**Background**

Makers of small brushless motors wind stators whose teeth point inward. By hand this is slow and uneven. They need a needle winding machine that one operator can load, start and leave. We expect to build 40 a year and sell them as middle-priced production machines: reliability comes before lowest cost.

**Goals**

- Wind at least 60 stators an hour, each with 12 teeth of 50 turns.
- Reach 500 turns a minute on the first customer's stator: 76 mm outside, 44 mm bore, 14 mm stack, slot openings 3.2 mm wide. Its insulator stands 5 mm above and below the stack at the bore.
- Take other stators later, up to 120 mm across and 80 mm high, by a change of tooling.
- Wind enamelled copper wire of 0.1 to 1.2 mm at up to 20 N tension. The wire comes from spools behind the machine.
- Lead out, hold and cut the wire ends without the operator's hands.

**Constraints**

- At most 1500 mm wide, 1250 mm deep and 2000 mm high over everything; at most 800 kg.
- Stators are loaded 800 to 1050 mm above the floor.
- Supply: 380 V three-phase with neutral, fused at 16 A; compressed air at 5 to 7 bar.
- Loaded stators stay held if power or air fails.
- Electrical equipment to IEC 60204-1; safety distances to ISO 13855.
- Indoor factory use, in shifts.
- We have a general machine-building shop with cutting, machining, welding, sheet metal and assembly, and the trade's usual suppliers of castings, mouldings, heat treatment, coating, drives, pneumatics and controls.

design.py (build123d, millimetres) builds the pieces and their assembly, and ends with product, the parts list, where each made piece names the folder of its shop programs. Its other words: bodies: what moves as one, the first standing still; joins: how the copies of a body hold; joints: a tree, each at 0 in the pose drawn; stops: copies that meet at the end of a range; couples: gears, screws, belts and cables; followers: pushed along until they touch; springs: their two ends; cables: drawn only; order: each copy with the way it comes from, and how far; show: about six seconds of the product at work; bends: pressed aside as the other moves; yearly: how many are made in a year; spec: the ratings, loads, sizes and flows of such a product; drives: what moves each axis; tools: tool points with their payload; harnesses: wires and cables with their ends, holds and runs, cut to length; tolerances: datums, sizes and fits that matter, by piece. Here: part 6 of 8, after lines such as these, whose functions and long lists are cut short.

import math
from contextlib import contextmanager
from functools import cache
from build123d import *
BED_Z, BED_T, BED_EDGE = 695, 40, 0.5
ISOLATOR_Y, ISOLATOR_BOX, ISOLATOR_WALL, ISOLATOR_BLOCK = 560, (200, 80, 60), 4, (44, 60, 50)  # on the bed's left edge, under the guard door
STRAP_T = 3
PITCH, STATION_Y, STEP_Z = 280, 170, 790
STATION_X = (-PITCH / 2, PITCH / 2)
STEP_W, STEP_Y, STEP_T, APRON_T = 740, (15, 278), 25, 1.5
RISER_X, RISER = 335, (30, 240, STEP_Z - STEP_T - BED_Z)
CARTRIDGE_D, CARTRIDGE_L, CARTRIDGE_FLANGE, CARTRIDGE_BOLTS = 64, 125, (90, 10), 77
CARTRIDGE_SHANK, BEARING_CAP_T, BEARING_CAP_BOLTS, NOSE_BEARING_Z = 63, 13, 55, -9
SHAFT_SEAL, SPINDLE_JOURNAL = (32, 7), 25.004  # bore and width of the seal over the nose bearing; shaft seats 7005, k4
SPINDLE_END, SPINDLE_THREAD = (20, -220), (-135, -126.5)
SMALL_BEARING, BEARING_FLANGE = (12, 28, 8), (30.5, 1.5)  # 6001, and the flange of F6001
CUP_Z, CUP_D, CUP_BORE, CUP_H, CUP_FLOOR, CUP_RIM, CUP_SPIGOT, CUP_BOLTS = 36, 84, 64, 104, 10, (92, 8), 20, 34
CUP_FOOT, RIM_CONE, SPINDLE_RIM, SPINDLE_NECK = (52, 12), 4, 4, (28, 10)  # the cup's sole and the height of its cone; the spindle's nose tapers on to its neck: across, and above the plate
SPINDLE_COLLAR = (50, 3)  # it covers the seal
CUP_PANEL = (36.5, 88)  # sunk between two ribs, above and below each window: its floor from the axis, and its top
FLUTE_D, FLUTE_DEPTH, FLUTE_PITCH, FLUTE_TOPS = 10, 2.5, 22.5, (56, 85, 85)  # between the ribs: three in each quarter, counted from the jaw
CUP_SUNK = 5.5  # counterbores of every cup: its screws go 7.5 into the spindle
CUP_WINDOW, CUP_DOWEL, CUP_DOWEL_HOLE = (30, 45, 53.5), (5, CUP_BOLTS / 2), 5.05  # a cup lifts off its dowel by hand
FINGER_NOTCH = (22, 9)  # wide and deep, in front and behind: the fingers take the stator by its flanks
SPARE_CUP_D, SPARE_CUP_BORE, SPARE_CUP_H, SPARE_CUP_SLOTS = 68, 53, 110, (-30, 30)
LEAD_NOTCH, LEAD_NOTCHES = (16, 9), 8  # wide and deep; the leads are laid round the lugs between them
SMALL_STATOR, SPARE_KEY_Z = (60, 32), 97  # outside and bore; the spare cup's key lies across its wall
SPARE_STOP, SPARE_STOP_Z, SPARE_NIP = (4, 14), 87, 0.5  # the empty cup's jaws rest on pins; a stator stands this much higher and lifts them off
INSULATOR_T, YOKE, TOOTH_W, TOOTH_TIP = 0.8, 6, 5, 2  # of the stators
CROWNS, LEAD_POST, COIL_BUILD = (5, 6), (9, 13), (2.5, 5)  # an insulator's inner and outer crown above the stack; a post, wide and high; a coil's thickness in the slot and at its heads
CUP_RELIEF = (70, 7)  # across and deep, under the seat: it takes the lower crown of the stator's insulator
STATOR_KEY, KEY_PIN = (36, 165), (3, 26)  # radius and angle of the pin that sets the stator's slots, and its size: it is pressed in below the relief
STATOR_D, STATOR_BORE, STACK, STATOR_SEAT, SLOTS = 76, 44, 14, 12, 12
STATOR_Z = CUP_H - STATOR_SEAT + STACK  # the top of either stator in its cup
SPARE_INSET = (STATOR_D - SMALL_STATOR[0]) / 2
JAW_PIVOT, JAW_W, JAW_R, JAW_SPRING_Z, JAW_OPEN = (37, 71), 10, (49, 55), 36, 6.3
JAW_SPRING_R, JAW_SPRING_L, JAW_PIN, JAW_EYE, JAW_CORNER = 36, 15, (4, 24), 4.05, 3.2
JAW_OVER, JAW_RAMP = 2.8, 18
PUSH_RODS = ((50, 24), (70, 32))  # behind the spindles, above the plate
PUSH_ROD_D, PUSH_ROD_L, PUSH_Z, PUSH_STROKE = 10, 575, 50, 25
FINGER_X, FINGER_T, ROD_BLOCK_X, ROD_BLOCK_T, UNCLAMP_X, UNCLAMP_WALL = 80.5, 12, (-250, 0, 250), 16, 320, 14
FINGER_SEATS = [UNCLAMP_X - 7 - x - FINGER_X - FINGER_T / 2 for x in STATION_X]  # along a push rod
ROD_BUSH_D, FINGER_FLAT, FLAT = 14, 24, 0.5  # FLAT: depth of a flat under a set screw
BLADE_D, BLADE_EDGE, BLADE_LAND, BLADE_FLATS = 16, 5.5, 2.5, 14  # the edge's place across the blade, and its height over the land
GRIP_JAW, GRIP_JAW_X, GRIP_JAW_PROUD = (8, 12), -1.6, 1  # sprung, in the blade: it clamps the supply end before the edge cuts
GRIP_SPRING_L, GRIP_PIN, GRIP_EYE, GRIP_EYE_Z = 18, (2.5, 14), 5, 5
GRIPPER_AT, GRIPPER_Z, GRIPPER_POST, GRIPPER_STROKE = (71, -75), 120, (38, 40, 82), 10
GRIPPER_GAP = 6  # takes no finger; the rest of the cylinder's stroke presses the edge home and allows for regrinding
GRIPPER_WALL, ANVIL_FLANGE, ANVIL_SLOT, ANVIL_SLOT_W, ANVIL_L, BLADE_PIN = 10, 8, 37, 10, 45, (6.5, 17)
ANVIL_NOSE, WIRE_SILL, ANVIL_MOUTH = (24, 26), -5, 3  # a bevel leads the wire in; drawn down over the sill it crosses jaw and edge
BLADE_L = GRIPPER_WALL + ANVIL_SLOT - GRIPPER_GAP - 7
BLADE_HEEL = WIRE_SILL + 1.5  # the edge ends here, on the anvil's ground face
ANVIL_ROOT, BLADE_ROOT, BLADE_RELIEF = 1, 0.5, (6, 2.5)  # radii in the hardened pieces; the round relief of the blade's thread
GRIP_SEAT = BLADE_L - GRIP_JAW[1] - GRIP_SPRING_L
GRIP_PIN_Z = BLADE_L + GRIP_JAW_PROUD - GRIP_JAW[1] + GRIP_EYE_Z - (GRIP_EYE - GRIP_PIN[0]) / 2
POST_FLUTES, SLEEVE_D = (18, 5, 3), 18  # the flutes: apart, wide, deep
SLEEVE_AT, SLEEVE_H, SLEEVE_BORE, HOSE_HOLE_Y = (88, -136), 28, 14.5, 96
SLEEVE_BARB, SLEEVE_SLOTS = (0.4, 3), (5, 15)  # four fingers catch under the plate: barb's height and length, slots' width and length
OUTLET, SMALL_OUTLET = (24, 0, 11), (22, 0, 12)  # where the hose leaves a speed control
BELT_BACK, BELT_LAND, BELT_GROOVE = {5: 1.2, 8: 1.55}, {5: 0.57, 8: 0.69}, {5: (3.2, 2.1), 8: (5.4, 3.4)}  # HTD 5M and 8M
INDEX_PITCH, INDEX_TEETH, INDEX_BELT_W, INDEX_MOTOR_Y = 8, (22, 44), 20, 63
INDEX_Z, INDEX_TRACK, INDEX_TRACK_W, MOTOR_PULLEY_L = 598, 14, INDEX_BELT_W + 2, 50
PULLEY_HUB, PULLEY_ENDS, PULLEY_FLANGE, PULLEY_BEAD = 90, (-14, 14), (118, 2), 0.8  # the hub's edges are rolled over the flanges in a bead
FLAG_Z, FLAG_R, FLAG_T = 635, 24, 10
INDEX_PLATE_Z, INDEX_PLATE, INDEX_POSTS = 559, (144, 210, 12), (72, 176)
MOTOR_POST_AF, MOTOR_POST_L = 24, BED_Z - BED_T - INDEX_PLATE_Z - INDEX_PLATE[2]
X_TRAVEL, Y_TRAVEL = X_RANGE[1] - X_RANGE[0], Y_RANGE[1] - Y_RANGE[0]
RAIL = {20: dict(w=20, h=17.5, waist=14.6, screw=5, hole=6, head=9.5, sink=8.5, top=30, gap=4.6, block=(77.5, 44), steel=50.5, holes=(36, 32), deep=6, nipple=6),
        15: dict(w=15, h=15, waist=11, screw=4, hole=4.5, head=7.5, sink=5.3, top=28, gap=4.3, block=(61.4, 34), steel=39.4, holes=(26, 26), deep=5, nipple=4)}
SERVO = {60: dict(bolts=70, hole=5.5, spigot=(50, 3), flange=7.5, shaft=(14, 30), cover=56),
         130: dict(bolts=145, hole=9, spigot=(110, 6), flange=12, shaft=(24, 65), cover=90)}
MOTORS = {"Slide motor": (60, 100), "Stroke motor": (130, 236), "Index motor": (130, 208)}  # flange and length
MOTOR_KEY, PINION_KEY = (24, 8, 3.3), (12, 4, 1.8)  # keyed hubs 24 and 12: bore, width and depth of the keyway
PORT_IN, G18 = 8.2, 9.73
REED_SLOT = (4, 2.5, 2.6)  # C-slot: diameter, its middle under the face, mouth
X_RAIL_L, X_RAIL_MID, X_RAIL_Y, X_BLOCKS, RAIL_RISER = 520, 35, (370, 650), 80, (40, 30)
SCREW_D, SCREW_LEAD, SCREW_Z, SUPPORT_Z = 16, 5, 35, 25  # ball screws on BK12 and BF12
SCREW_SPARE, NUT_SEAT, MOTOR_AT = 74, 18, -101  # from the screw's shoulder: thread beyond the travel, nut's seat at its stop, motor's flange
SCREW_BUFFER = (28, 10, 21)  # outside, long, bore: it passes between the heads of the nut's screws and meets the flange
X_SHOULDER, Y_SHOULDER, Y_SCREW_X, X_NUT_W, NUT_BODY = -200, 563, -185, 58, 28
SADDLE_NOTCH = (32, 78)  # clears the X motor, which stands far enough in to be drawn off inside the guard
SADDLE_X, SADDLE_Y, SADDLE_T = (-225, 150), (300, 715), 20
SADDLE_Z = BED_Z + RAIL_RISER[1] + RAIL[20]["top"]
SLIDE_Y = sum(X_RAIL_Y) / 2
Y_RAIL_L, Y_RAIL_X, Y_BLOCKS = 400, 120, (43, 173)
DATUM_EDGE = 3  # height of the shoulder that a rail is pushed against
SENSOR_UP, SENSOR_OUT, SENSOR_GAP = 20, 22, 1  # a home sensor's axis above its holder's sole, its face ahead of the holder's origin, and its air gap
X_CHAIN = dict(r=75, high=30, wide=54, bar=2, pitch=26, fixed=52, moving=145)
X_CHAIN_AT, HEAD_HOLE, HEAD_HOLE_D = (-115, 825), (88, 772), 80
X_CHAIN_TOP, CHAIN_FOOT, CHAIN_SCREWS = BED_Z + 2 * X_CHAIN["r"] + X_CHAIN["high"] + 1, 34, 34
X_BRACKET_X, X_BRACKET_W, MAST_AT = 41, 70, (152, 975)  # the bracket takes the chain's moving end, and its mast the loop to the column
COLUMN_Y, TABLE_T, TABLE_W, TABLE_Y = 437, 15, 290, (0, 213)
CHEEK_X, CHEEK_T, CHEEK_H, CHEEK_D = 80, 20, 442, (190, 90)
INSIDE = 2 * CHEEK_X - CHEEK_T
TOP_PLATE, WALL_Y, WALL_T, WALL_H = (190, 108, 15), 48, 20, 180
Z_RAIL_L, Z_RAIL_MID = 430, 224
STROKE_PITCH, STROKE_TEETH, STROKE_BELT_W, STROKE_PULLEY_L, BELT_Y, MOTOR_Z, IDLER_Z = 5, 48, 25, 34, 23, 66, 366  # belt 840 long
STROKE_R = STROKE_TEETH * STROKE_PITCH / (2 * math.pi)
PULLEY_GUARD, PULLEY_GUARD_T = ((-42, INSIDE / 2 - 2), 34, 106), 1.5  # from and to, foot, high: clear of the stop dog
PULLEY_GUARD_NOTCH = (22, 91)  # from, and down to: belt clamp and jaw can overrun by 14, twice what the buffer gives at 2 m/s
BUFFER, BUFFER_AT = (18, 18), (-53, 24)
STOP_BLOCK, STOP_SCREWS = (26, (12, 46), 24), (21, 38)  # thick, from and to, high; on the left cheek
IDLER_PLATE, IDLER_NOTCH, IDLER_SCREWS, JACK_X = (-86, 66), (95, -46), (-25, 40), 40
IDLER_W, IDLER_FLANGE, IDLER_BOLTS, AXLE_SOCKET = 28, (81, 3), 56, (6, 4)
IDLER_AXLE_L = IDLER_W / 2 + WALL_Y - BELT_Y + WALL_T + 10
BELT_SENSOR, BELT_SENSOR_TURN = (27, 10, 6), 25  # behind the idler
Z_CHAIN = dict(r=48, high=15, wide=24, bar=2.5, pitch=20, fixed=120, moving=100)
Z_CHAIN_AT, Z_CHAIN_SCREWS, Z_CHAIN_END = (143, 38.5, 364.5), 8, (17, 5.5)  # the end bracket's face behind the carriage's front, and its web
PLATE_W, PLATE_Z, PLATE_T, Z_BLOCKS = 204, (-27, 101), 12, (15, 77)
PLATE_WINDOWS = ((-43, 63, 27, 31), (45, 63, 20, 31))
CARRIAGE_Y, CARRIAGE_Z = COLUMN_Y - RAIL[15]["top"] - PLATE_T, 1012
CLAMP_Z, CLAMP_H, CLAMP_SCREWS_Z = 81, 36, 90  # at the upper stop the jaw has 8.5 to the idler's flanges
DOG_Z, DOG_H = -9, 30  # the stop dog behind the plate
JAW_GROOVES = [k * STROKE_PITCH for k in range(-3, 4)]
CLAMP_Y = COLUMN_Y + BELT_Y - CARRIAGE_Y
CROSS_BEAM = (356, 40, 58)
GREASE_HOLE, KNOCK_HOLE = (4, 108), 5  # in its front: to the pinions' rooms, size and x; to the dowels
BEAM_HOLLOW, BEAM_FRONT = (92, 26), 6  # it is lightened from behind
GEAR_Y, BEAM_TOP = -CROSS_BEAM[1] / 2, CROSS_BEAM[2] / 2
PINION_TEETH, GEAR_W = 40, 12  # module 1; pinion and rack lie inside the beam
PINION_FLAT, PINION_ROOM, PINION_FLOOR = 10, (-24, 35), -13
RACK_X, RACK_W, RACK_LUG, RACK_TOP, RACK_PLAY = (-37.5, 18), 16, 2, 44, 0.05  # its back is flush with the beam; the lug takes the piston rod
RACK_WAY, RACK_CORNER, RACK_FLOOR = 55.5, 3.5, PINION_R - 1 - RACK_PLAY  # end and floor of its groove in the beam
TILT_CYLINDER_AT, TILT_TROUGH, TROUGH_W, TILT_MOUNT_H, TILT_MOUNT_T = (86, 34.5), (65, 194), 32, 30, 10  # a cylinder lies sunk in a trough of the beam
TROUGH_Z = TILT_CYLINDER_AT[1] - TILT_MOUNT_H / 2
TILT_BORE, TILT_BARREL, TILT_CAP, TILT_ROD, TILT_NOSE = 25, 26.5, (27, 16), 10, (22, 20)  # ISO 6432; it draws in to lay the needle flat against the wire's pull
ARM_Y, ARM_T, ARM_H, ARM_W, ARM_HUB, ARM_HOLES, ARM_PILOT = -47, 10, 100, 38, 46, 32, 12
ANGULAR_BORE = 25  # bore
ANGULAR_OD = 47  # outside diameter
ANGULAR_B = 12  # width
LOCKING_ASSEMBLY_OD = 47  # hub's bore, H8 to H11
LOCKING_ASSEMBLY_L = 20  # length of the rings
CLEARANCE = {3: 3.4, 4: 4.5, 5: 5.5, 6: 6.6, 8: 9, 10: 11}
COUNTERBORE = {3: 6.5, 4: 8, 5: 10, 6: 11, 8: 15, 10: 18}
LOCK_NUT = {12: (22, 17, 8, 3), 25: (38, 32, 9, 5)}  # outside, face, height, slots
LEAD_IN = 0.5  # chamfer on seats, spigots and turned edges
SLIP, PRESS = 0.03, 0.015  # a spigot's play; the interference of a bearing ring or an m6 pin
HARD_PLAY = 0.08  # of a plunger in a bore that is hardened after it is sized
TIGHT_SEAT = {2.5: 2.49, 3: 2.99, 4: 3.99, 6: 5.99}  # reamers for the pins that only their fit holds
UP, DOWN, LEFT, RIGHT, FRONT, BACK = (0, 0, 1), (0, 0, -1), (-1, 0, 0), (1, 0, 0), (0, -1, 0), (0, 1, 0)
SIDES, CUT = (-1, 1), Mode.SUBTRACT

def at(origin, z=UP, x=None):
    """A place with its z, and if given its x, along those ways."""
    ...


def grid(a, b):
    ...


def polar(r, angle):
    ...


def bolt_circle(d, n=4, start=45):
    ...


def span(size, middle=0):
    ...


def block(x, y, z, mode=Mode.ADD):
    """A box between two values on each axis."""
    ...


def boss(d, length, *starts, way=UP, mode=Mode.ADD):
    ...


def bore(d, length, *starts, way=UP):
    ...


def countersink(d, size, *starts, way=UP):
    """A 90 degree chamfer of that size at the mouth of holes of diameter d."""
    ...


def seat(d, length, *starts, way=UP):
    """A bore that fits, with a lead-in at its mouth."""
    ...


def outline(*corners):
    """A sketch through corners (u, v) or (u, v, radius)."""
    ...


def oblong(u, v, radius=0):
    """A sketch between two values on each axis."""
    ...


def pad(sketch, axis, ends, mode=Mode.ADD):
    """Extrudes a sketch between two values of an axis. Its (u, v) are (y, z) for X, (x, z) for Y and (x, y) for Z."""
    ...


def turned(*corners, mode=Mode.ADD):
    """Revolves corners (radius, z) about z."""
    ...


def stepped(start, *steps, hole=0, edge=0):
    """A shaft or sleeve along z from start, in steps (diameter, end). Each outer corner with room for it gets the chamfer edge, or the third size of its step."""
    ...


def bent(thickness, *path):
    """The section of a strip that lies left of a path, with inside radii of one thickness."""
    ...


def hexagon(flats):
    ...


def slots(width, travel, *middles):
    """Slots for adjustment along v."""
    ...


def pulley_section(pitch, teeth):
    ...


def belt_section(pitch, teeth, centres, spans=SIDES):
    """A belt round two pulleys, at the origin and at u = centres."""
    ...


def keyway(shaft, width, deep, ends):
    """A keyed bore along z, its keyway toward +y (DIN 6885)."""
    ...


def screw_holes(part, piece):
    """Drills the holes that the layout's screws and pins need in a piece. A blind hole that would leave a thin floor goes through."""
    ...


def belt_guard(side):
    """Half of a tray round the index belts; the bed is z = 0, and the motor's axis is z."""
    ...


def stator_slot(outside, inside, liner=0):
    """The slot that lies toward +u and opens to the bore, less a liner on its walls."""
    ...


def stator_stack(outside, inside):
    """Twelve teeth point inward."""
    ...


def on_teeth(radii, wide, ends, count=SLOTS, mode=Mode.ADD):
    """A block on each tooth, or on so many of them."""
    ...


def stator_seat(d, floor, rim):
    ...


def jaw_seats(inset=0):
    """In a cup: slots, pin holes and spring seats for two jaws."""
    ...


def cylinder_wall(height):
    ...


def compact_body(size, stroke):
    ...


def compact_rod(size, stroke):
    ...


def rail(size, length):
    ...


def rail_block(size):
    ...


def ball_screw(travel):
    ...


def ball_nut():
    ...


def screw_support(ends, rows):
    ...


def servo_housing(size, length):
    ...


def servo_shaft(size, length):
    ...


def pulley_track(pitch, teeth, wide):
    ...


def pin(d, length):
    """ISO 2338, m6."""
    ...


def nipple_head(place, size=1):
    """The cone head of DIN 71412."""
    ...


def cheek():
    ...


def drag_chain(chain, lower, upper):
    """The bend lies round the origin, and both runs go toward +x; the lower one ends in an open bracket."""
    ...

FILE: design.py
def make_isolator_knob():
    with BuildPart() as part:
        stepped(-16, (8, 8.1), (46, 16))
        pad(oblong(span(12), span(52), 4), "Z", (16, 32))
    return part.part


def make_isolator_contacts():
    with BuildPart() as part:
        long, wide, high = ISOLATOR_BLOCK
        block(span(long), span(wide), (0, high))
        bore(8.1, 12, (0, 0, high), way=DOWN)
        for s in SIDES:
            bore(6, 6, *[(s * long / 2, k * wide / 5, ISOLATOR_BOX[2] / 2 - ISOLATOR_WALL) for k in range(-2, 3)], way=(-s, 0, 0))  # three poles, neutral and earth
    return part.part


def make_isolator_box():
    with BuildPart() as part:
        long, high, deep = ISOLATOR_BOX
        pad(oblong(span(long), span(high), 6), "Z", (0, deep))
        pad(oblong(span(long - 2 * ISOLATOR_WALL - 6), span(high - 2 * ISOLATOR_WALL), 12), "Z", (ISOLATOR_WALL, deep), CUT)
        screw_holes(part, "Isolator box")
    return part.part


# ---- Stations

def make_station_riser():
    with BuildPart() as part:
        block(span(RISER[0]), span(RISER[1]), (0, RISER[2]))
        screw_holes(part, "Station riser")
    return part.part


def make_station_plate():
    with BuildPart() as part:
        pad(oblong(span(STEP_W - 2 * APRON_T), (STEP_Y[0] + APRON_T - STATION_Y, STEP_Y[1] - STATION_Y), 3), "Z", (-STEP_T, 0))
        bore(CARTRIDGE_FLANGE[0] + 1, CARTRIDGE_FLANGE[1], *[(x, 0, 0) for x in STATION_X], way=DOWN)
        bore(CARTRIDGE_D, STEP_T, *[(x, 0, -CARTRIDGE_FLANGE[1]) for x in STATION_X], way=DOWN)
        seat(SLEEVE_D, STEP_T, *[(x + SLEEVE_AT[0], SLEEVE_AT[1], 0) for x in STATION_X], way=DOWN)
        screw_holes(part, "Station plate")
    return part.part


def make_apron():
    with BuildPart() as part:
        x, (front, rear) = STEP_W / 2, (y - STATION_Y for y in STEP_Y)
        pad(bent(APRON_T, (-x, rear), (-x, front), (x, front), (x, rear)), "Z", (BED_Z - STEP_Z, 0))
        screw_holes(part, "Apron")
    return part.part


def make_cartridge():
    with BuildPart() as part:
        stepped(-CARTRIDGE_L, (CARTRIDGE_SHANK, -STEP_T - 2), (CARTRIDGE_D - SLIP, -CARTRIDGE_FLANGE[1]), (CARTRIDGE_FLANGE[0], 0), hole=42, edge=LEAD_IN)
        seat(ANGULAR_OD, ANGULAR_B - NOSE_BEARING_Z, way=DOWN)  # housing seats 7005, H5
        seat(ANGULAR_OD, ANGULAR_B, (0, 0, -CARTRIDGE_L))
        screw_holes(part, "Cartridge")
    return part.part


def make_bearing_cap():
    with BuildPart() as part:
        stepped(0, (CARTRIDGE_SHANK, BEARING_CAP_T), hole=SPINDLE_END[0] + 1, edge=LEAD_IN)  # gap seal round the shaft
        seat(42, BEARING_CAP_T - 2.5, (0, 0, BEARING_CAP_T), way=DOWN)
        screw_holes(part, "Bearing cap")
    return part.part


def make_shaft_seal():
    with BuildPart() as part:
        lip, rim, wide = SHAFT_SEAL[0] / 2, ANGULAR_OD / 2, SHAFT_SEAL[1]
        turned((rim, 0), (rim, wide), (lip + 1, wide), (lip, 3), (lip, 2), (lip + 2, 2), (lip + 2.5, wide - 2), (rim - 1.5, wide - 2), (rim - 1.5, 0))  # as fitted
    return part.part


def make_spindle():
    with BuildPart() as part:
        journal, (neck, waist) = SPINDLE_JOURNAL, SPINDLE_NECK
        stepped(SPINDLE_END[1], (SPINDLE_END[0] - SLIP, SPINDLE_THREAD[0]),  # locking shaft 20
                (ANGULAR_BORE, SPINDLE_THREAD[1], 1), (22.7, SPINDLE_THREAD[1] + 3),  # KM 5 thread and its relief
                (journal, ANGULAR_B - CARTRIDGE_L + 4), (24.5, NOSE_BEARING_Z - ANGULAR_B - 4), (journal, NOSE_BEARING_Z - 2), (24.5, NOSE_BEARING_Z),
                (SHAFT_SEAL[0], 0.5), SPINDLE_COLLAR,
                (neck, CUP_Z), (CUP_SPIGOT - SLIP, CUP_Z + 5), edge=LEAD_IN)
        turned((0, waist), (neck / 2, waist), (CUP_FOOT[0] / 2, CUP_Z - SPINDLE_RIM), (CUP_FOOT[0] / 2, CUP_Z - LEAD_IN), (CUP_FOOT[0] / 2 - LEAD_IN, CUP_Z), (0, CUP_Z))
        screw_holes(part, "Spindle")
    return part.part


def make_spindle_spacer():
    with BuildPart() as part:
        stepped(0, (31, CARTRIDGE_L + NOSE_BEARING_Z - 2 * ANGULAR_B), hole=ANGULAR_BORE + 0.2, edge=LEAD_IN)
    return part.part


def make_spindle_pulley(rolled=True):
    with BuildPart() as part:
        stepped(PULLEY_ENDS[0], (PULLEY_HUB - 0.2, PULLEY_ENDS[1]))
        pulley_track(INDEX_PITCH, INDEX_TEETH[1], INDEX_TRACK_W)
        seat(SPINDLE_END[0], LOCKING_ASSEMBLY_L, (0, 0, PULLEY_ENDS[1]), way=DOWN)
        seat(LOCKING_ASSEMBLY_OD, LOCKING_ASSEMBLY_L, (0, 0, PULLEY_ENDS[0]))  # locking hub 20
        for s, end in zip(SIDES, PULLEY_ENDS * rolled):
            hub, flange = PULLEY_HUB / 2 - 0.1, s * (INDEX_TRACK_W / 2 + PULLEY_FLANGE[1])
            turned((hub, flange), (hub + PULLEY_BEAD, flange), (hub + PULLEY_BEAD, end), (hub, end))
            turned((hub - 3 * PULLEY_BEAD, end), (hub - 2 * PULLEY_BEAD, flange), (hub - PULLEY_BEAD, end), mode=CUT)  # the roller's track
    return part.part


def make_pulley_flange():
    with BuildPart() as part:
        stepped(0, PULLEY_FLANGE, hole=PULLEY_HUB)
    return part.part


def make_index_flag():
    with BuildPart() as part:
        boss(36, FLAG_T, (0, 0, -FLAG_T / 2))
        block((-FLAG_R, 0), span(8), span(FLAG_T))
        fillet(part.edges().filter_by(Axis.Z).group_by(Axis.X)[1], 3.5)
        seat(SPINDLE_END[0], FLAG_T, (0, 0, FLAG_T / 2), way=DOWN)
        screw_holes(part, "Index flag")
    return part.part


def make_motor_pulley():
    with BuildPart() as part:
        boss(46, MOTOR_PULLEY_L, (0, 0, -MOTOR_PULLEY_L / 2))
        for s in SIDES:
            pad(pulley_section(INDEX_PITCH, INDEX_TEETH[0]), "Z", (s * (INDEX_TRACK - INDEX_TRACK_W / 2), s * MOTOR_PULLEY_L / 2))
        keyway(*MOTOR_KEY, span(MOTOR_PULLEY_L))
        screw_holes(part, "Motor pulley")
    return part.part


def make_index_belt():
    with BuildPart() as part:
        pad(belt_section(INDEX_PITCH, INDEX_TEETH, math.hypot(PITCH / 2, INDEX_MOTOR_Y)), "Z", span(INDEX_BELT_W))
    return part.part


def make_left_belt_guard():
    with BuildPart() as part:
        belt_guard(-1)
        screw_holes(part, "Left belt guard")
    return part.part


def make_right_belt_guard():
    with BuildPart() as part:
        belt_guard(1)
        screw_holes(part, "Right belt guard")
    return part.part


def make_index_motor_plate():
    with BuildPart() as part:
        pad(oblong(span(INDEX_PLATE[0]), span(INDEX_PLATE[1]), 8), "Z", (0, INDEX_PLATE[2]))
        seat(SERVO[130]["spigot"][0], INDEX_PLATE[2])  # servo 130 input
        pad(slots(CLEARANCE[8], 12, *grid(*INDEX_POSTS)), "Z", (0, INDEX_PLATE[2]), CUT)  # take-up of both belts
        screw_holes(part, "Index motor plate")
    return part.part


def make_motor_post():
    with BuildPart() as part:
        pad(hexagon(MOTOR_POST_AF), "Z", (0, MOTOR_POST_L))
        stepped(MOTOR_POST_L, (7.7, MOTOR_POST_L + 3), (10, MOTOR_POST_L + 15, 1))  # M10 and its relief
        screw_holes(part, "Motor post")
    return part.part


def cup_flutes():
    """The middle of the round end at the top of each flute."""
    return [(*polar((CUP_D + FLUTE_D) / 2 - FLUTE_DEPTH, side + s * (k + 0.5) * FLUTE_PITCH), top) for side in (0, 180) for s in SIDES for k, top in enumerate(FLUTE_TOPS)]


def make_cup():
    with BuildPart() as part:
        body, rim, under = CUP_D / 2, CUP_RIM[0] / 2, CUP_H - CUP_RIM[1]
        turned((0, 0), (CUP_FOOT[0] / 2, 0), (body, CUP_FOOT[1]), (body, under - RIM_CONE), (rim, under), (rim, CUP_H - LEAD_IN), (rim - LEAD_IN, CUP_H), (0, CUP_H))
        seat(CUP_SPIGOT, CUP_FLOOR)
        bore(CUP_BORE, CUP_H, (0, 0, CUP_FLOOR))
        bore(*CUP_RELIEF, (0, 0, CUP_H - STATOR_SEAT), way=DOWN)
        stator_seat(STATOR_D, CUP_H - STATOR_SEAT, CUP_H)
        for x, y, top in cup_flutes():
            flute = at((x, y, 0), UP, (x, y, 0))
            revolve(flute * (Plane.XZ * (slots(FLUTE_D, top, (0, top / 2)) & oblong((0, FLUTE_D), (0, CUP_H)))), Axis.Z.located(flute), mode=CUT)
        for s in SIDES:
            pad(oblong(span(CUP_WINDOW[0]), (-CUP_FLOOR, CUP_PANEL[1]), 4.5), "Y", (s * CUP_PANEL[0], s * rim), CUT)
        pad(oblong(span(CUP_WINDOW[0]), span(*CUP_WINDOW[1:]), 4.5), "Y", span(CUP_D), CUT)
        block(span(FINGER_NOTCH[0]), span(CUP_RIM[0]), (CUP_H - FINGER_NOTCH[1], CUP_H), CUT)
        jaw_seats()
        screw_holes(part, "Cup")
    return part.part


def make_spare_cup():
    with BuildPart() as part:
        stepped(0, (SPARE_CUP_D, SPARE_CUP_H), hole=CUP_SPIGOT, edge=LEAD_IN)
        bore(SPARE_CUP_BORE, SPARE_CUP_H, (0, 0, CUP_FLOOR))
        stator_seat(SMALL_STATOR[0], STATOR_Z + SPARE_NIP - STACK, SPARE_CUP_H)
        bore(CLEARANCE[5], CUP_FLOOR, *[(x, y, 0) for x, y in bolt_circle(CUP_BOLTS)])
        bore(COUNTERBORE[5], CUP_SUNK, *[(x, y, CUP_FLOOR) for x, y in bolt_circle(CUP_BOLTS)], way=DOWN)
        bore(CUP_DOWEL_HOLE, CUP_FLOOR, (0, CUP_DOWEL[1], 0))
        for angle in SPARE_CUP_SLOTS:
            extrude(Rot(0, 0, angle) * (Plane.XZ * slots(9, 50, (0, SPARE_CUP_H / 2))), 40, both=True, mode=CUT)
        with Locations((0, 0, SPARE_CUP_H)), PolarLocations(SMALL_STATOR[0] / 2, LEAD_NOTCHES):
            Box(16, LEAD_NOTCH[0], 2 * LEAD_NOTCH[1], mode=CUT)  # notches for the jaws and the leads
        jaw_seats(SPARE_INSET)
        bore(TIGHT_SEAT[3], SPARE_CUP_D, (0, 0, SPARE_KEY_Z), way=(*polar(1, STATOR_KEY[1]), 0))
        screw_holes(part, "Spare cup")
    return part.part


def make_jaw():
    with BuildPart() as part:
        inner, outer = (r - JAW_PIVOT[0] for r in JAW_R)
        hook, tail = STATOR_Z - JAW_PIVOT[1], 8 - JAW_PIVOT[1]
        (tip, heel), rise = span(2 * JAW_OVER, STATOR_D / 2 - JAW_PIVOT[0]), JAW_OVER * math.tan(math.radians(JAW_RAMP))
        pad(outline((inner, tail), (outer, tail), (outer, hook + 1), (outer - 4, hook + 5), (tip + 3, hook + 5), (tip, hook + 2), (tip, hook + rise), (heel, hook - rise), (inner, hook - rise, JAW_CORNER),
                    (inner, 5, JAW_CORNER), (-5, 5, 4), (-5, -5, 4), (inner, -5, JAW_CORNER)), "Y", span(JAW_W))
        bore(JAW_EYE, JAW_W, (0, -JAW_W / 2, 0), way=BACK)
        bore(6.5, JAW_SPRING_L, (JAW_SPRING_R - JAW_PIVOT[0], 0, JAW_SPRING_Z - JAW_PIVOT[1]), way=RIGHT)
    return part.part


def make_jaw_spring():
    with BuildPart() as part:
        stepped(0, (6, JAW_SPRING_L), hole=4.4)
    return part.part


def make_jaw_pin():
    with BuildPart() as part:
        pin(*JAW_PIN)
    return part.part


def make_lead_pin():
    with BuildPart() as part:
        pin(3, 18)
    return part.part


def make_stator(outside=STATOR_D, inside=STATOR_BORE):
    with BuildPart() as part:
        stator_stack(outside, inside)
    return part.part


def make_insulator(outside=STATOR_D, inside=STATOR_BORE, posts=0):
    """It lines the slots and covers the teeth. At both ends an inner and an outer crown keep each coil on its tooth; slotted posts take the leads. The yoke's rim stays bare for the cup's seat."""
    tip, root = inside / 2 + 0.5, outside / 2 - YOKE
    stack, slot = make_stator(outside, inside), stator_slot(outside, inside, INSULATOR_T / 2)
    with BuildPart() as part:
        with BuildSketch(Plane.XY.offset(STACK / 2)):
            Circle(root + 2.4)
            Circle(tip - 0.3, mode=CUT)
            with PolarLocations(0, SLOTS):
                add(slot, mode=CUT)
        extrude(amount=STACK / 2 + INSULATOR_T, both=True)
        for r, high, gap in zip((tip, root + 0.4), CROWNS, (3.6, 4.5)):
            on_teeth((r, r + 1.2), 2 * r * math.tan(math.pi / SLOTS) - gap, span(STACK + 2 * high, STACK / 2))
        if posts:
            on_teeth((root - 1.2, root + 1.8), LEAD_POST[0], (STACK + CROWNS[0], STACK + LEAD_POST[1]), posts)
            on_teeth((root - 2, root + 3), 1.2, span(8, STACK + LEAD_POST[1]), posts, CUT)
        add(stack, mode=CUT)
    return part.part


def make_coils():
    """One on each tooth, and the wires that cross from coil to coil round the outer crown. The turns are one body"""
    inner, outer = STATOR_BORE / 2 + TOOTH_TIP + 1, STATOR_D / 2 - YOKE - 1.5
    core = TOOTH_W + 2 * INSULATOR_T, STACK + 2 * INSULATOR_T
    with BuildPart() as part:
        for x, y in bolt_circle(2 * inner, SLOTS, 180 / SLOTS):
            with BuildSketch(Plane((x, y, STACK / 2), UP, (x, y, 0))):
                RectangleRounded(core[1] + 2 * COIL_BUILD[1], core[0] + 2 * COIL_BUILD[0], COIL_BUILD[1])
                Rectangle(*core[::-1], mode=CUT)
            extrude(amount=outer - inner)
        with Locations((0, 0, STACK + 2)), PolarLocations(outer - 1, SLOTS):
            Box(1, 6, 1)
            Box(5.5, 2, 1, align=(Align.MIN, Align.CENTER, Align.CENTER))
        with BuildSketch(Plane.XZ):
            with Locations(*[(outer + 4.6, STACK + z) for z in (2.2, 3.7, 5.2)]):
                Circle(1)
        revolve(axis=Axis.Z)
    return part.part


def make_push_rod():
    with BuildPart() as part:
        stepped(-12, (8, -2.5, 0.8), (6, 0), (PUSH_ROD_D - SLIP, PUSH_ROD_L), edge=LEAD_IN)  # rod thread M8 and its relief
        for z in FINGER_SEATS:
            block((PUSH_ROD_D / 2 - FLAT, PUSH_ROD_D), span(PUSH_ROD_D), span(FINGER_FLAT, z), CUT)  # flats for the fingers' set screws, long enough for either cup
        for s in SIDES:
            block((s * 4, s * PUSH_ROD_D), span(PUSH_ROD_D), (12, 22), CUT)  # spanner flats
    return part.part


def make_rod_block():
    with BuildPart() as part:
        block(span(ROD_BLOCK_T), (27, 93), (0, 46))
        seat(ROD_BUSH_D, ROD_BLOCK_T, *[(ROD_BLOCK_T / 2, y, z) for y, z in PUSH_RODS], way=LEFT)
        screw_holes(part, "Rod block")
    return part.part


def make_rod_bush():
    with BuildPart() as part:
        stepped(0, (ROD_BUSH_D + 0.04, ROD_BLOCK_T), hole=PUSH_ROD_D + 0.02, edge=0.3)
    return part.part


def make_finger():
    with BuildPart() as part:
        pad(outline((-8, PUSH_Z - 7, 2), (22, PUSH_Z - 7, 8), (38, 14, 4), (80, 14, 4), (80, PUSH_Z + 7, 4), (-8, PUSH_Z + 7, 2)), "X", span(FINGER_T))
        seat(PUSH_ROD_D, FINGER_T, *[(-FINGER_T / 2, y, z) for y, z in PUSH_RODS], way=RIGHT)  # fast on one rod, guided on the other
        countersink(PUSH_ROD_D, LEAD_IN, *[(FINGER_T / 2, y, z) for y, z in PUSH_RODS], way=LEFT)
        screw_holes(part, "Finger")
    return part.part


def make_left_cylinder_wall():
    with BuildPart() as part:
        cylinder_wall(PUSH_RODS[0][1])
        screw_holes(part, "Left cylinder wall")
    return part.part


def make_right_cylinder_wall():
    with BuildPart() as part:
        cylinder_wall(PUSH_RODS[1][1])
        screw_holes(part, "Right cylinder wall")
    return part.part


def make_unclamp_cylinder():
    with BuildPart() as part:
        compact_body(32, PUSH_STROKE)
    return part.part


def make_unclamp_cylinder_rod():
    with BuildPart() as part:
        compact_rod(32, PUSH_STROKE)
    return part.part


def make_gripper_cylinder():
    with BuildPart() as part:
        compact_body(40, GRIPPER_STROKE)
    return part.part


def make_gripper_cylinder_rod():
    with BuildPart() as part:
        compact_rod(40, GRIPPER_STROKE)
    return part.part


def make_speed_control():
    with BuildPart() as part:
        stepped(-5, (G18, 0), (14, 20), (5, 27), (9, 34))
        boss(12, OUTLET[0], OUTLET, way=LEFT)
    return part.part


def make_small_speed_control():
    with BuildPart() as part:
        stepped(-5, (G18, 0), (13, 18), (4, 22), (8, 27))
        boss(10, SMALL_OUTLET[0], SMALL_OUTLET, way=LEFT)
    return part.part


def make_band_switch():
    with BuildPart() as part:
        stepped(-4, (TILT_BARREL + 1, 4), hole=TILT_BARREL)
        block((-TILT_BARREL / 2 - 6.5, -TILT_BARREL / 2), span(7), span(22))
    return part.part


def make_reed_switch():
    with BuildPart() as part:
        boss(REED_SLOT[0], 24, (0, 0, -12))
        block(span(REED_SLOT[2] - 0.1), (0, REED_SLOT[1]), span(24))
        bore(2, 0.5, (0, REED_SLOT[1], 9), way=FRONT)  # clamping screw
    return part.part

def make_hose_sleeve():
    with BuildPart() as part:
        (barb, tip), (slot, finger), catch = SLEEVE_BARB, SLEEVE_SLOTS, -STEP_T - 0.2
        stepped(catch, (SLEEVE_D - 0.1, 0), (20, SLEEVE_H))
        turned((0, catch), (SLEEVE_D / 2 + barb, catch), (SLEEVE_D / 2 + barb, catch - 0.5), (SLEEVE_D / 2 - LEAD_IN, catch - tip), (0, catch - tip))
        bore(SLEEVE_BORE, SLEEVE_H + tip - catch, (0, 0, catch - tip))
        chamfer(part.edges().group_by(Axis.Z)[-1], LEAD_IN)
        with Locations((0, 0, catch - tip)), PolarLocations(SLEEVE_D / 2, 4):
            Box(SLEEVE_D / 2, slot, 2 * finger, mode=CUT)
    return part.part


def make_gripper_post():
    with BuildPart() as part:
        wide, deep, high = GRIPPER_POST
        block(span(wide), span(deep), (0, high))
        for x in span(POST_FLUTES[0]):
            block(span(POST_FLUTES[1], x), (-deep / 2, POST_FLUTES[2] - deep / 2), (0, high), CUT)
        screw_holes(part, "Gripper post")
    return part.part


def make_gripper_bracket():
    with BuildPart() as part:
        sole = GRIPPER_POST[2] - GRIPPER_Z
        block(span(54), (sole, 27), (0, GRIPPER_WALL))
        block(span(GRIPPER_POST[0]), (sole, sole + GRIPPER_WALL), (-47, 0))
        bore(BLADE_D + 2, GRIPPER_WALL)
        screw_holes(part, "Gripper bracket")
    return part.part


def make_anvil():
    with BuildPart() as part:
        pad(oblong(span(54), span(54), 4), "Z", (0, ANVIL_FLANGE))
        pad(oblong(*map(span, ANVIL_NOSE), 1), "Z", (0, ANVIL_L))
        flange = part.faces().filter_by(Plane.XY).sort_by(Axis.Z)[1]
        fillet(flange.inner_wires()[0].edges(), ANVIL_ROOT)
        bore(BLADE_D + 0.5, ANVIL_FLANGE)  # clear of the piston rod, and leads the blade in
        bore(BLADE_D, ANVIL_SLOT)
        bore(TIGHT_SEAT[3], 13, (0, 0, BLADE_PIN[1]), way=BACK)
        pad(oblong((WIRE_SILL, 20), (ANVIL_SLOT - ANVIL_SLOT_W, ANVIL_SLOT), 1), "X", span(ANVIL_NOSE[0]), CUT)  # the wire is laid in here
        top = ANVIL_NOSE[1] / 2
        pad(outline((top - ANVIL_MOUTH, ANVIL_SLOT), (top, ANVIL_SLOT), (top, ANVIL_SLOT + ANVIL_MOUTH)), "X", span(ANVIL_NOSE[0]), CUT)
        screw_holes(part, "Anvil")
    return part.part


def make_blade():
    with BuildPart() as part:
        half, land, blank = BLADE_D / 2, BLADE_L - BLADE_LAND, BLADE_L + 5
        groove = BLADE_L - ANVIL_SLOT + BLADE_PIN[1] + GRIPPER_GAP - GRIPPER_STROKE
        neck, relief = BLADE_RELIEF[0] / 2, BLADE_RELIEF[1]
        stepped(-12, (8, 0, 0.8), (BLADE_D - HARD_PLAY, blank))  # rod thread M8
        with BuildSketch(Plane.XZ), Locations((neck + relief, -relief / 2)):
            SlotOverall(2 * relief, relief)
        revolve(axis=Axis.Z, mode=CUT)
        pad(slots(3.2, BLADE_L - groove, (0, (BLADE_L + groove) / 2)), "Y", (BLADE_PIN[0] - 0.5, half), CUT)  # the pin runs here, against turning; open in front, so the anvil slides off
        fillet(part.faces().filter_by(Plane.XZ).edges(), BLADE_ROOT)
        pad(outline((-half, land), (BLADE_EDGE - BLADE_LAND, land), (BLADE_EDGE, BLADE_L), (half, BLADE_L + BLADE_EDGE - half), (half, blank), (-half, blank)), "Y", span(BLADE_D), CUT)  # land and cutting edge
        block(span(BLADE_D), (-half, BLADE_HEEL), (land, blank), CUT)
        bore(GRIP_JAW[0], BLADE_L, (GRIP_JAW_X, 0, GRIP_SEAT))
        bore(TIGHT_SEAT[GRIP_PIN[0]], BLADE_D, (-half, 0, GRIP_PIN_Z), way=RIGHT)
        for s in SIDES:
            block(span(BLADE_D), (s * BLADE_FLATS / 2, s * half), (0, 6), CUT)  # spanner flats
    return part.part


def make_grip_jaw():
    with BuildPart() as part:
        stepped(0, (GRIP_JAW[0] - HARD_PLAY, GRIP_JAW[1]), edge=LEAD_IN)
        bore(GRIP_EYE, GRIP_JAW[0], (-GRIP_JAW[0] / 2, 0, GRIP_EYE_Z), way=RIGHT)
    return part.part


def make_grip_spring():
    with BuildPart() as part:
        stepped(0, (GRIP_JAW[0] - 0.4, GRIP_SPRING_L), hole=4.2)
    return part.part


def make_blade_pin():
    with BuildPart() as part:
        pin(3, 6)
    return part.part


# ---- Slides

def make_rail_riser():
    with BuildPart() as part:
        block(span(X_RAIL_L), span(RAIL_RISER[0]), (0, RAIL_RISER[1]))  # rail bed 20
        block(span(X_RAIL_L), (RAIL[20]["w"] / 2, RAIL_RISER[0] / 2), (0, RAIL_RISER[1] + DATUM_EDGE))
        screw_holes(part, "Rail riser")
    return part.part


def make_saddle():
    with BuildPart() as part:
        (left, right), (front, rear), (deep, wide) = SADDLE_X, [y - SLIDE_Y for y in SADDLE_Y], SADDLE_NOTCH
        pad(outline((left, front, 5), (right, front, 5), (right, rear, 5), (left, rear, 5),
                    (left, wide / 2, 5), (left + deep, wide / 2, 8.5), (left + deep, -wide / 2, 8.5), (left, -wide / 2, 5)), "Z", (0, SADDLE_T))
        screw_holes(part, "Saddle")
    return part.part


def make_drive_bracket():
    with BuildPart() as part:
        pad(outline((-SCREW_Z, MOTOR_AT), (32, MOTOR_AT), (32, MOTOR_AT + 12), (-SUPPORT_Z, MOTOR_AT + 12), (-SUPPORT_Z, 0), (-SCREW_Z, 0)), "X", span(70))
        seat(SERVO[60]["spigot"][0], 4, (0, 0, MOTOR_AT))  # servo 60 input
        bore(36, 12, (0, 0, MOTOR_AT))
        screw_holes(part, "Drive bracket")
    return part.part


def make_support_pad():
    with BuildPart() as part:
        block(span(60), (-SCREW_Z, -SUPPORT_Z), span(20))  # BF 12 base
        screw_holes(part, "Support pad")
    return part.part


def make_x_nut_bracket():
    with BuildPart() as part:
        block(span(X_NUT_W), (-22, 25), (0, 30))
        seat(NUT_BODY, 30)  # nut housing 16
        screw_holes(part, "X nut bracket")
    return part.part


def make_y_nut_bracket():
    with BuildPart() as part:
        pad(outline((-24, -22), (28, -22), (28, 10, 8.5), (94, 10), (94, 25), (-24, 25)), "Z", (0, 30))
        seat(NUT_BODY, 30)  # nut housing 16
        screw_holes(part, "Y nut bracket")
    return part.part


def make_x_chain_bracket():
    with BuildPart() as part:
        top, rear = X_CHAIN_TOP + STRAP_T - SADDLE_Z, X_CHAIN_AT[1] + X_CHAIN["wide"] / 2 - SADDLE_Y[1]
        x, z, half = MAST_AT[0] - X_BRACKET_X, MAST_AT[1] - SADDLE_Z, X_BRACKET_W / 2
        pad(bent(STRAP_T, (rear, top + 20), (rear, top), (0, top), (0, -2)), "X", span(X_BRACKET_W))
        pad(outline((-half, top + 20), (x - 25, z + 15, 5), (x + 24, z + 15, 5), (x + 24, z - 15, 5), (half, top + 20)), "Y", (rear, rear + STRAP_T))
        screw_holes(part, "X chain bracket")
    return part.part


def make_x_rail():
    with BuildPart() as part:
        rail(20, X_RAIL_L)
    return part.part


def make_x_block():
    with BuildPart() as part:
        rail_block(20)
    return part.part


def make_grease_nipple_m6():
    with BuildPart() as part:
        stepped(-5.5, (6, 0), hole=2.5)
        pad(hexagon(7), "Z", (0, 3))
        nipple_head(Pos(0, 0, 3))
    return part.part


def make_grease_nipple_m4():
    with BuildPart() as part:
        stepped(-4, (4, 0), hole=1.5)
        pad(hexagon(5), "Z", (0, 2))
        nipple_head(Pos(0, 0, 2), 0.6)
    return part.part


def make_angled_grease_nipple():
    with BuildPart() as part:
        stepped(-5.5, (6, 0), hole=2.5)
        pad(Rot(0, 0, 30) * hexagon(9), "Z", (0, 12.5))
        nipple_head(at((4.5, 0, 8), RIGHT))
    return part.part


def make_y_rail():
    with BuildPart() as part:
        rail(20, Y_RAIL_L)
    return part.part


def make_y_block():
    with BuildPart() as part:
        rail_block(20)
    return part.part


def make_x_ball_screw():
    with BuildPart() as part:
        ball_screw(X_TRAVEL)
    return part.part


def make_x_ball_nut():
    with BuildPart() as part:
        ball_nut()
    return part.part


def make_y_ball_screw():
    with BuildPart() as part:
        ball_screw(Y_TRAVEL)
    return part.part


def make_y_ball_nut():
    with BuildPart() as part:
        ball_nut()
    return part.part


def make_fixed_support():
    with BuildPart() as part:
        screw_support((-27, -2), (-21, -8))
        block(span(33), span(33), (-32, -27))
        bore(19.9, 34, way=DOWN)
    return part.part


def make_fixed_support_rings():
    with BuildPart() as part:
        stepped(-34, (19.8, 0), hole=12)
    return part.part


def make_free_support():
    with BuildPart() as part:
        screw_support((-10, 10), (0,))
        bore(26.06, 20, (0, 0, -10))
    return part.part


def make_free_support_bearing():
    with BuildPart() as part:
        stepped(-4, (26, 4), hole=10)
    return part.part


def make_screw_buffer():
    with BuildPart() as part:
        stepped(0, SCREW_BUFFER[:2], hole=SCREW_BUFFER[2])
    return part.part


def make_bellows_coupling():
    with BuildPart() as part:
        stepped(0, (32, 13), *[(d, 13 + 2 * k) for k, d in enumerate((24, 31) * 3 + (24,), 1)], (32, 40), hole=10)
        bore(14, 26)
        for z in (0, 31):
            block(span(1), (0, 16), (z, z + 9), CUT)
    return part.part


def make_lock_nut(d):
    outside, face, high, slot = LOCK_NUT[d]
    with BuildPart() as part:
        turned((d / 2, 0), (outside / 2, 0), (outside / 2, high - 1.5), (face / 2, high), (d / 2, high))
        with PolarLocations(outside / 2, 4, 45):
            Box(4, slot, 2 * high, mode=CUT)
        bore(slot, 0.5, (outside / 2, 0, high / 2 - 0.5), way=LEFT)  # locking screw
    return part.part


def make_slide_motor():
    with BuildPart() as part:
        servo_housing(*MOTORS["Slide motor"])
    return part.part


def make_slide_motor_shaft():
    with BuildPart() as part:
        servo_shaft(*MOTORS["Slide motor"])
    return part.part


def make_stroke_motor():
    with BuildPart() as part:
        servo_housing(*MOTORS["Stroke motor"])
    return part.part


def make_stroke_motor_shaft():
    with BuildPart() as part:
        servo_shaft(*MOTORS["Stroke motor"])
    return part.part


def make_index_motor():
    with BuildPart() as part:
        servo_housing(*MOTORS["Index motor"])
    return part.part


def make_index_motor_shaft():
    with BuildPart() as part:
        servo_shaft(*MOTORS["Index motor"])
    return part.part


def make_x_chain():
    with BuildPart() as part:
        drag_chain(X_CHAIN, X_CHAIN["moving"], X_CHAIN["fixed"])
        screw_holes(part, "X chain")
    return part.part


def make_x_chain_foot():
    with BuildPart() as part:
        high, wide = X_CHAIN["high"], X_CHAIN["wide"]
        pad(outline((-16, 0, 8), (CHAIN_FOOT, 0), (CHAIN_FOOT, 6), (10, high), (-16, high, 8)), "Y", span(wide + 7))
        block((-16, CHAIN_FOOT), span(wide + 1), (3, high), CUT)
        block((-16, CHAIN_FOOT - 18), span(wide + 1), (0, 3), CUT)
        screw_holes(part, "X chain foot")
    return part.part


# ---- Column

def make_table():
    with BuildPart() as part:
        pad(oblong(span(TABLE_W), TABLE_Y, 4), "Z", (-TABLE_T, 0))
        screw_holes(part, "Table")
    return part.part


def make_left_cheek():
    with BuildPart() as part:
        cheek()
        block((RAIL[15]["w"] / 2, CHEEK_T / 2), (-DATUM_EDGE, 0), (0, CHEEK_H))
        screw_holes(part, "Left cheek")
    return part.part


def make_right_cheek():
    with BuildPart() as part:
        cheek()
        screw_holes(part, "Right cheek")
    return part.part


def make_motor_wall():
    with BuildPart() as part:
        block(span(INSIDE), (0, WALL_T), (0, WALL_H))
        seat(SERVO[130]["spigot"][0], 7, (0, WALL_T, MOTOR_Z), way=FRONT)  # servo 130 input
        bore(60, WALL_T, (0, 0, MOTOR_Z), way=BACK)
        screw_holes(part, "Motor wall")
    return part.part


def make_top_plate():
    with BuildPart() as part:
        pad(oblong(span(TOP_PLATE[0]), (CHEEK_D[1] - TOP_PLATE[1], CHEEK_D[1]), 3), "Z", (0, TOP_PLATE[2]))
        screw_holes(part, "Top plate")
    return part.part


def make_idler_plate():
    with BuildPart() as part:
        block(span(INSIDE), IDLER_PLATE, (-WALL_T, 0))
        pad(oblong(span(IDLER_NOTCH[0]), (IDLER_PLATE[0] - 10, IDLER_NOTCH[1]), 8.5), "Z", (-WALL_T, 0), CUT)
        seat(SMALL_BEARING[0], WALL_T, way=DOWN)
        screw_holes(part, "Idler plate")
    return part.part


def make_idler_pulley():
    with BuildPart() as part:
        pulley_track(STROKE_PITCH, STROKE_TEETH, IDLER_W)
        bore(24, IDLER_W, (0, 0, -IDLER_W / 2))
        for s in SIDES:
            seat(SMALL_BEARING[1] - PRESS, SMALL_BEARING[2], (0, 0, s * IDLER_W / 2), way=(0, 0, -s))  # housing seat 6001, N7
        screw_holes(part, "Idler pulley")
    return part.part


def make_idler_flange():
    with BuildPart() as part:
        stepped(0, IDLER_FLANGE, hole=24)
        screw_holes(part, "Idler flange")
    return part.part


def make_idler_axle():
    with BuildPart() as part:
        stepped(-IDLER_AXLE_L, (12, 9.5 - IDLER_AXLE_L, 0.8), (10.4, 12 - IDLER_AXLE_L), (SMALL_BEARING[0], 0), (17, 5), edge=LEAD_IN)  # M12 x 1, its relief, shaft seats 6001
        bore(AXLE_SOCKET[0], AXLE_SOCKET[1] + 1, (0, 0, 5), way=DOWN)
        pad(hexagon(AXLE_SOCKET[0]), "Z", (5 - AXLE_SOCKET[1], 5), CUT)
    return part.part


def make_idler_spacer():
    with BuildPart() as part:
        low, high = span(IDLER_W - 2 * SMALL_BEARING[2])
        stepped(low, (17, high), hole=12.1, edge=0.3)
    return part.part


def make_idler_collar():
    with BuildPart() as part:
        stepped(0, (17, WALL_Y - BELT_Y - IDLER_W / 2), hole=12.1, edge=0.3)
    return part.part


def make_stroke_pulley():
    with BuildPart() as part:
        pulley_track(STROKE_PITCH, STROKE_TEETH, STROKE_PULLEY_L)
        stepped(-35, (46, 0), edge=LEAD_IN)
        keyway(*MOTOR_KEY, (-35, STROKE_PULLEY_L / 2))
        screw_holes(part, "Stroke pulley")
    return part.part


def make_stroke_belt():
    with BuildPart() as part:
        pad(belt_section(STROKE_PITCH, (STROKE_TEETH, STROKE_TEETH), IDLER_Z - MOTOR_Z, (1,)), "Z", span(STROKE_BELT_W))
    return part.part


def make_stroke_buffer():
    with BuildPart() as part:
        boss(*BUFFER)
    return part.part


def make_stop_block():
    with BuildPart() as part:
        thick, deep, high = STOP_BLOCK
        block((0, thick), deep, (0, high))
        screw_holes(part, "Stop block")
    return part.part


def make_z_rail():
    with BuildPart() as part:
        rail(15, Z_RAIL_L)
    return part.part


def make_z_block():
    with BuildPart() as part:
        rail_block(15)
    return part.part


def make_z_chain():
    with BuildPart() as part:
        drag_chain(Z_CHAIN, Z_CHAIN["fixed"], Z_CHAIN["moving"])
        screw_holes(part, "Z chain")
    return part.part


def make_z_chain_end():
    with BuildPart() as part:
        web, wide = Z_CHAIN_END[1], Z_CHAIN["wide"]
        pad(outline((0, -12), (web + Z_CHAIN["high"], -12, 6), (web + Z_CHAIN["high"], 14, 6), (0, 14)), "X", span(wide + 6))
        block(span(wide + 1), (web, web + Z_CHAIN["high"]), (-12, 14), CUT)
        screw_holes(part, "Z chain end")
    return part.part


def make_pulley_guard():
    with BuildPart() as part:
        ends, foot, high = PULLEY_GUARD
        pad(bent(PULLEY_GUARD_T, (0, high), (0, 0), (foot, 0)), "X", ends)
        pad(oblong((PULLEY_GUARD_NOTCH[0], INSIDE), (PULLEY_GUARD_NOTCH[1], 2 * high), 3), "Y", (0, PULLEY_GUARD_T), CUT)
        screw_holes(part, "Pulley guard")
    return part.part


def make_chain_angle():
    with BuildPart() as part:
        pad(bent(STRAP_T, (0, 36), (0, 0), (70, 0)), "Z", span(24))
        pad(oblong((40, 70), span(62), 3), "Y", (0, STRAP_T))  # carries a clip under the chain
        screw_holes(part, "Chain angle")
    return part.part


def make_sensor_holder():
    with BuildPart() as part:
        block((-SENSOR_UP - 8, 0), (2, 22), span(32))
        screw_holes(part, "Sensor holder")
    return part.part


def make_home_sensor():
    with BuildPart() as part:
        boss(8, 50)
    return part.part


def make_belt_sensor():
    with BuildPart() as part:
        long, wide, high = BELT_SENSOR
        pad(oblong((-wide / 2, long - wide / 2), span(wide), 1), "Z", (0, high))
        screw_holes(part, "Belt sensor")
    return part.part


# ---- Carriage and needles

def make_carriage_plate():
    with BuildPart() as part:
        pad(oblong(span(PLATE_W), PLATE_Z, 3), "Y", (0, PLATE_T))
        for x, z, wide, high in PLATE_WINDOWS:
            pad(oblong(span(wide, x), span(high, z), 3.5), "Y", (0, PLATE_T), CUT)
        screw_holes(part, "Carriage plate")
    return part.part


def make_belt_clamp():
    with BuildPart() as part:
        back, end = STROKE_R + BELT_BACK[STROKE_PITCH], CLAMP_Y + 23
        pad(outline((-6, PLATE_T), (58, PLATE_T), (58, end), (back, end), (back, PLATE_T + 14, 8.5), (-6, PLATE_T + 14)), "Z", span(CLAMP_H))
        screw_holes(part, "Belt clamp")
    return part.part


def make_stop_dog():
    with BuildPart() as part:
        block(span(BUFFER[0]), (PLATE_T, COLUMN_Y - CARRIAGE_Y + BUFFER_AT[1] + BUFFER[0] / 2), span(DOG_H))
        screw_holes(part, "Stop dog")
    return part.part


def make_belt_jaw():
    with BuildPart() as part:
        block((-7, 0), span(46), span(CLAMP_H))
        with BuildSketch(Plane.XZ):
            with Locations(*[(0, z) for z in JAW_GROOVES]):
                SlotOverall(2 * BELT_GROOVE[STROKE_PITCH][1], BELT_GROOVE[STROKE_PITCH][0])  # for the belt's teeth
        extrude(amount=23, both=True, mode=CUT)
        screw_holes(part, "Belt jaw")
    return part.part


def make_chain_tab():
    with BuildPart() as part:
        pad(bent(2, (55, Z_CHAIN_END[0]), (0, Z_CHAIN_END[0]), (0, 0)), "Z", span(34))
        screw_holes(part, "Chain tab")
    return part.part


def make_cross_beam():
    with BuildPart() as part:
        long, deep, high = CROSS_BEAM
        block(span(long), (-deep, 0), span(high))
        for s, x in zip(SIDES[::-1], STATION_X):  # the left drive goes in from above, the right one from below
            for ends, wide, corner, floor in ((PINION_ROOM, GEAR_W + 2, 5.5, PINION_FLOOR), ((-long, RACK_WAY), RACK_W + 2 * RACK_PLAY, RACK_CORNER, RACK_FLOOR), (TILT_TROUGH, TROUGH_W, 4.5, TROUGH_Z),
                                              (span(TILT_MOUNT_T + 0.1, TILT_CYLINDER_AT[0] - TILT_MOUNT_T / 2), deep, 0, TROUGH_Z)):
                pad(oblong([x + s * end for end in ends], span(wide, GEAR_Y), corner), "Z", (s * floor, s * BEAM_TOP), CUT)
            bore(SMALL_BEARING[1] - PRESS, deep, (x, 0, 0), way=FRONT)  # both housing seats 6001 in one bore, N7
            for y, way in ((0, FRONT), (-deep, BACK)):
                bore(BEARING_FLANGE[0] + 0.5, BEARING_FLANGE[1], (x, y, 0), way=way)
                countersink(SMALL_BEARING[1] - PRESS, 0.3, Vector(x, y, 0) + Vector(way) * BEARING_FLANGE[1], way=way)
        bore(GREASE_HOLE[0], -GEAR_Y, *[(s * GREASE_HOLE[1], -deep, 0) for s in SIDES], way=BACK)
        bore(KNOCK_HOLE, deep, *[(s * CHEEK_X, -deep, 0) for s in SIDES], way=BACK)
        pad(oblong(*map(span, BEAM_HOLLOW), 8.5), "Y", (BEAM_FRONT - deep, 0), CUT)
        screw_holes(part, "Cross beam")
    return part.part


def make_tilt_shaft():
    with BuildPart() as part:
        stepped(GEAR_Y - 9, (12, GEAR_Y - 0.5, 0.8), (10.4, GEAR_Y + 1.5),  # M12 x 1 and its relief
                (SMALL_BEARING[0], -GEAR_Y), (16, 1 - GEAR_Y, 0), (56, GEAR_Y - ARM_Y), (ARM_PILOT - SLIP, GEAR_Y - ARM_Y + ARM_T - 1), edge=LEAD_IN)
        pad(slots(PINION_KEY[1], 6, (0, 0)), "Y", (3.5, 6), CUT)  # keyed shaft 12
        screw_holes(part, "Tilt shaft")
    return part.part


def make_pinion_key():
    with BuildPart() as part:
        pad(slots(4, 6, (0, 0)), "Y", (0, 4))
    return part.part
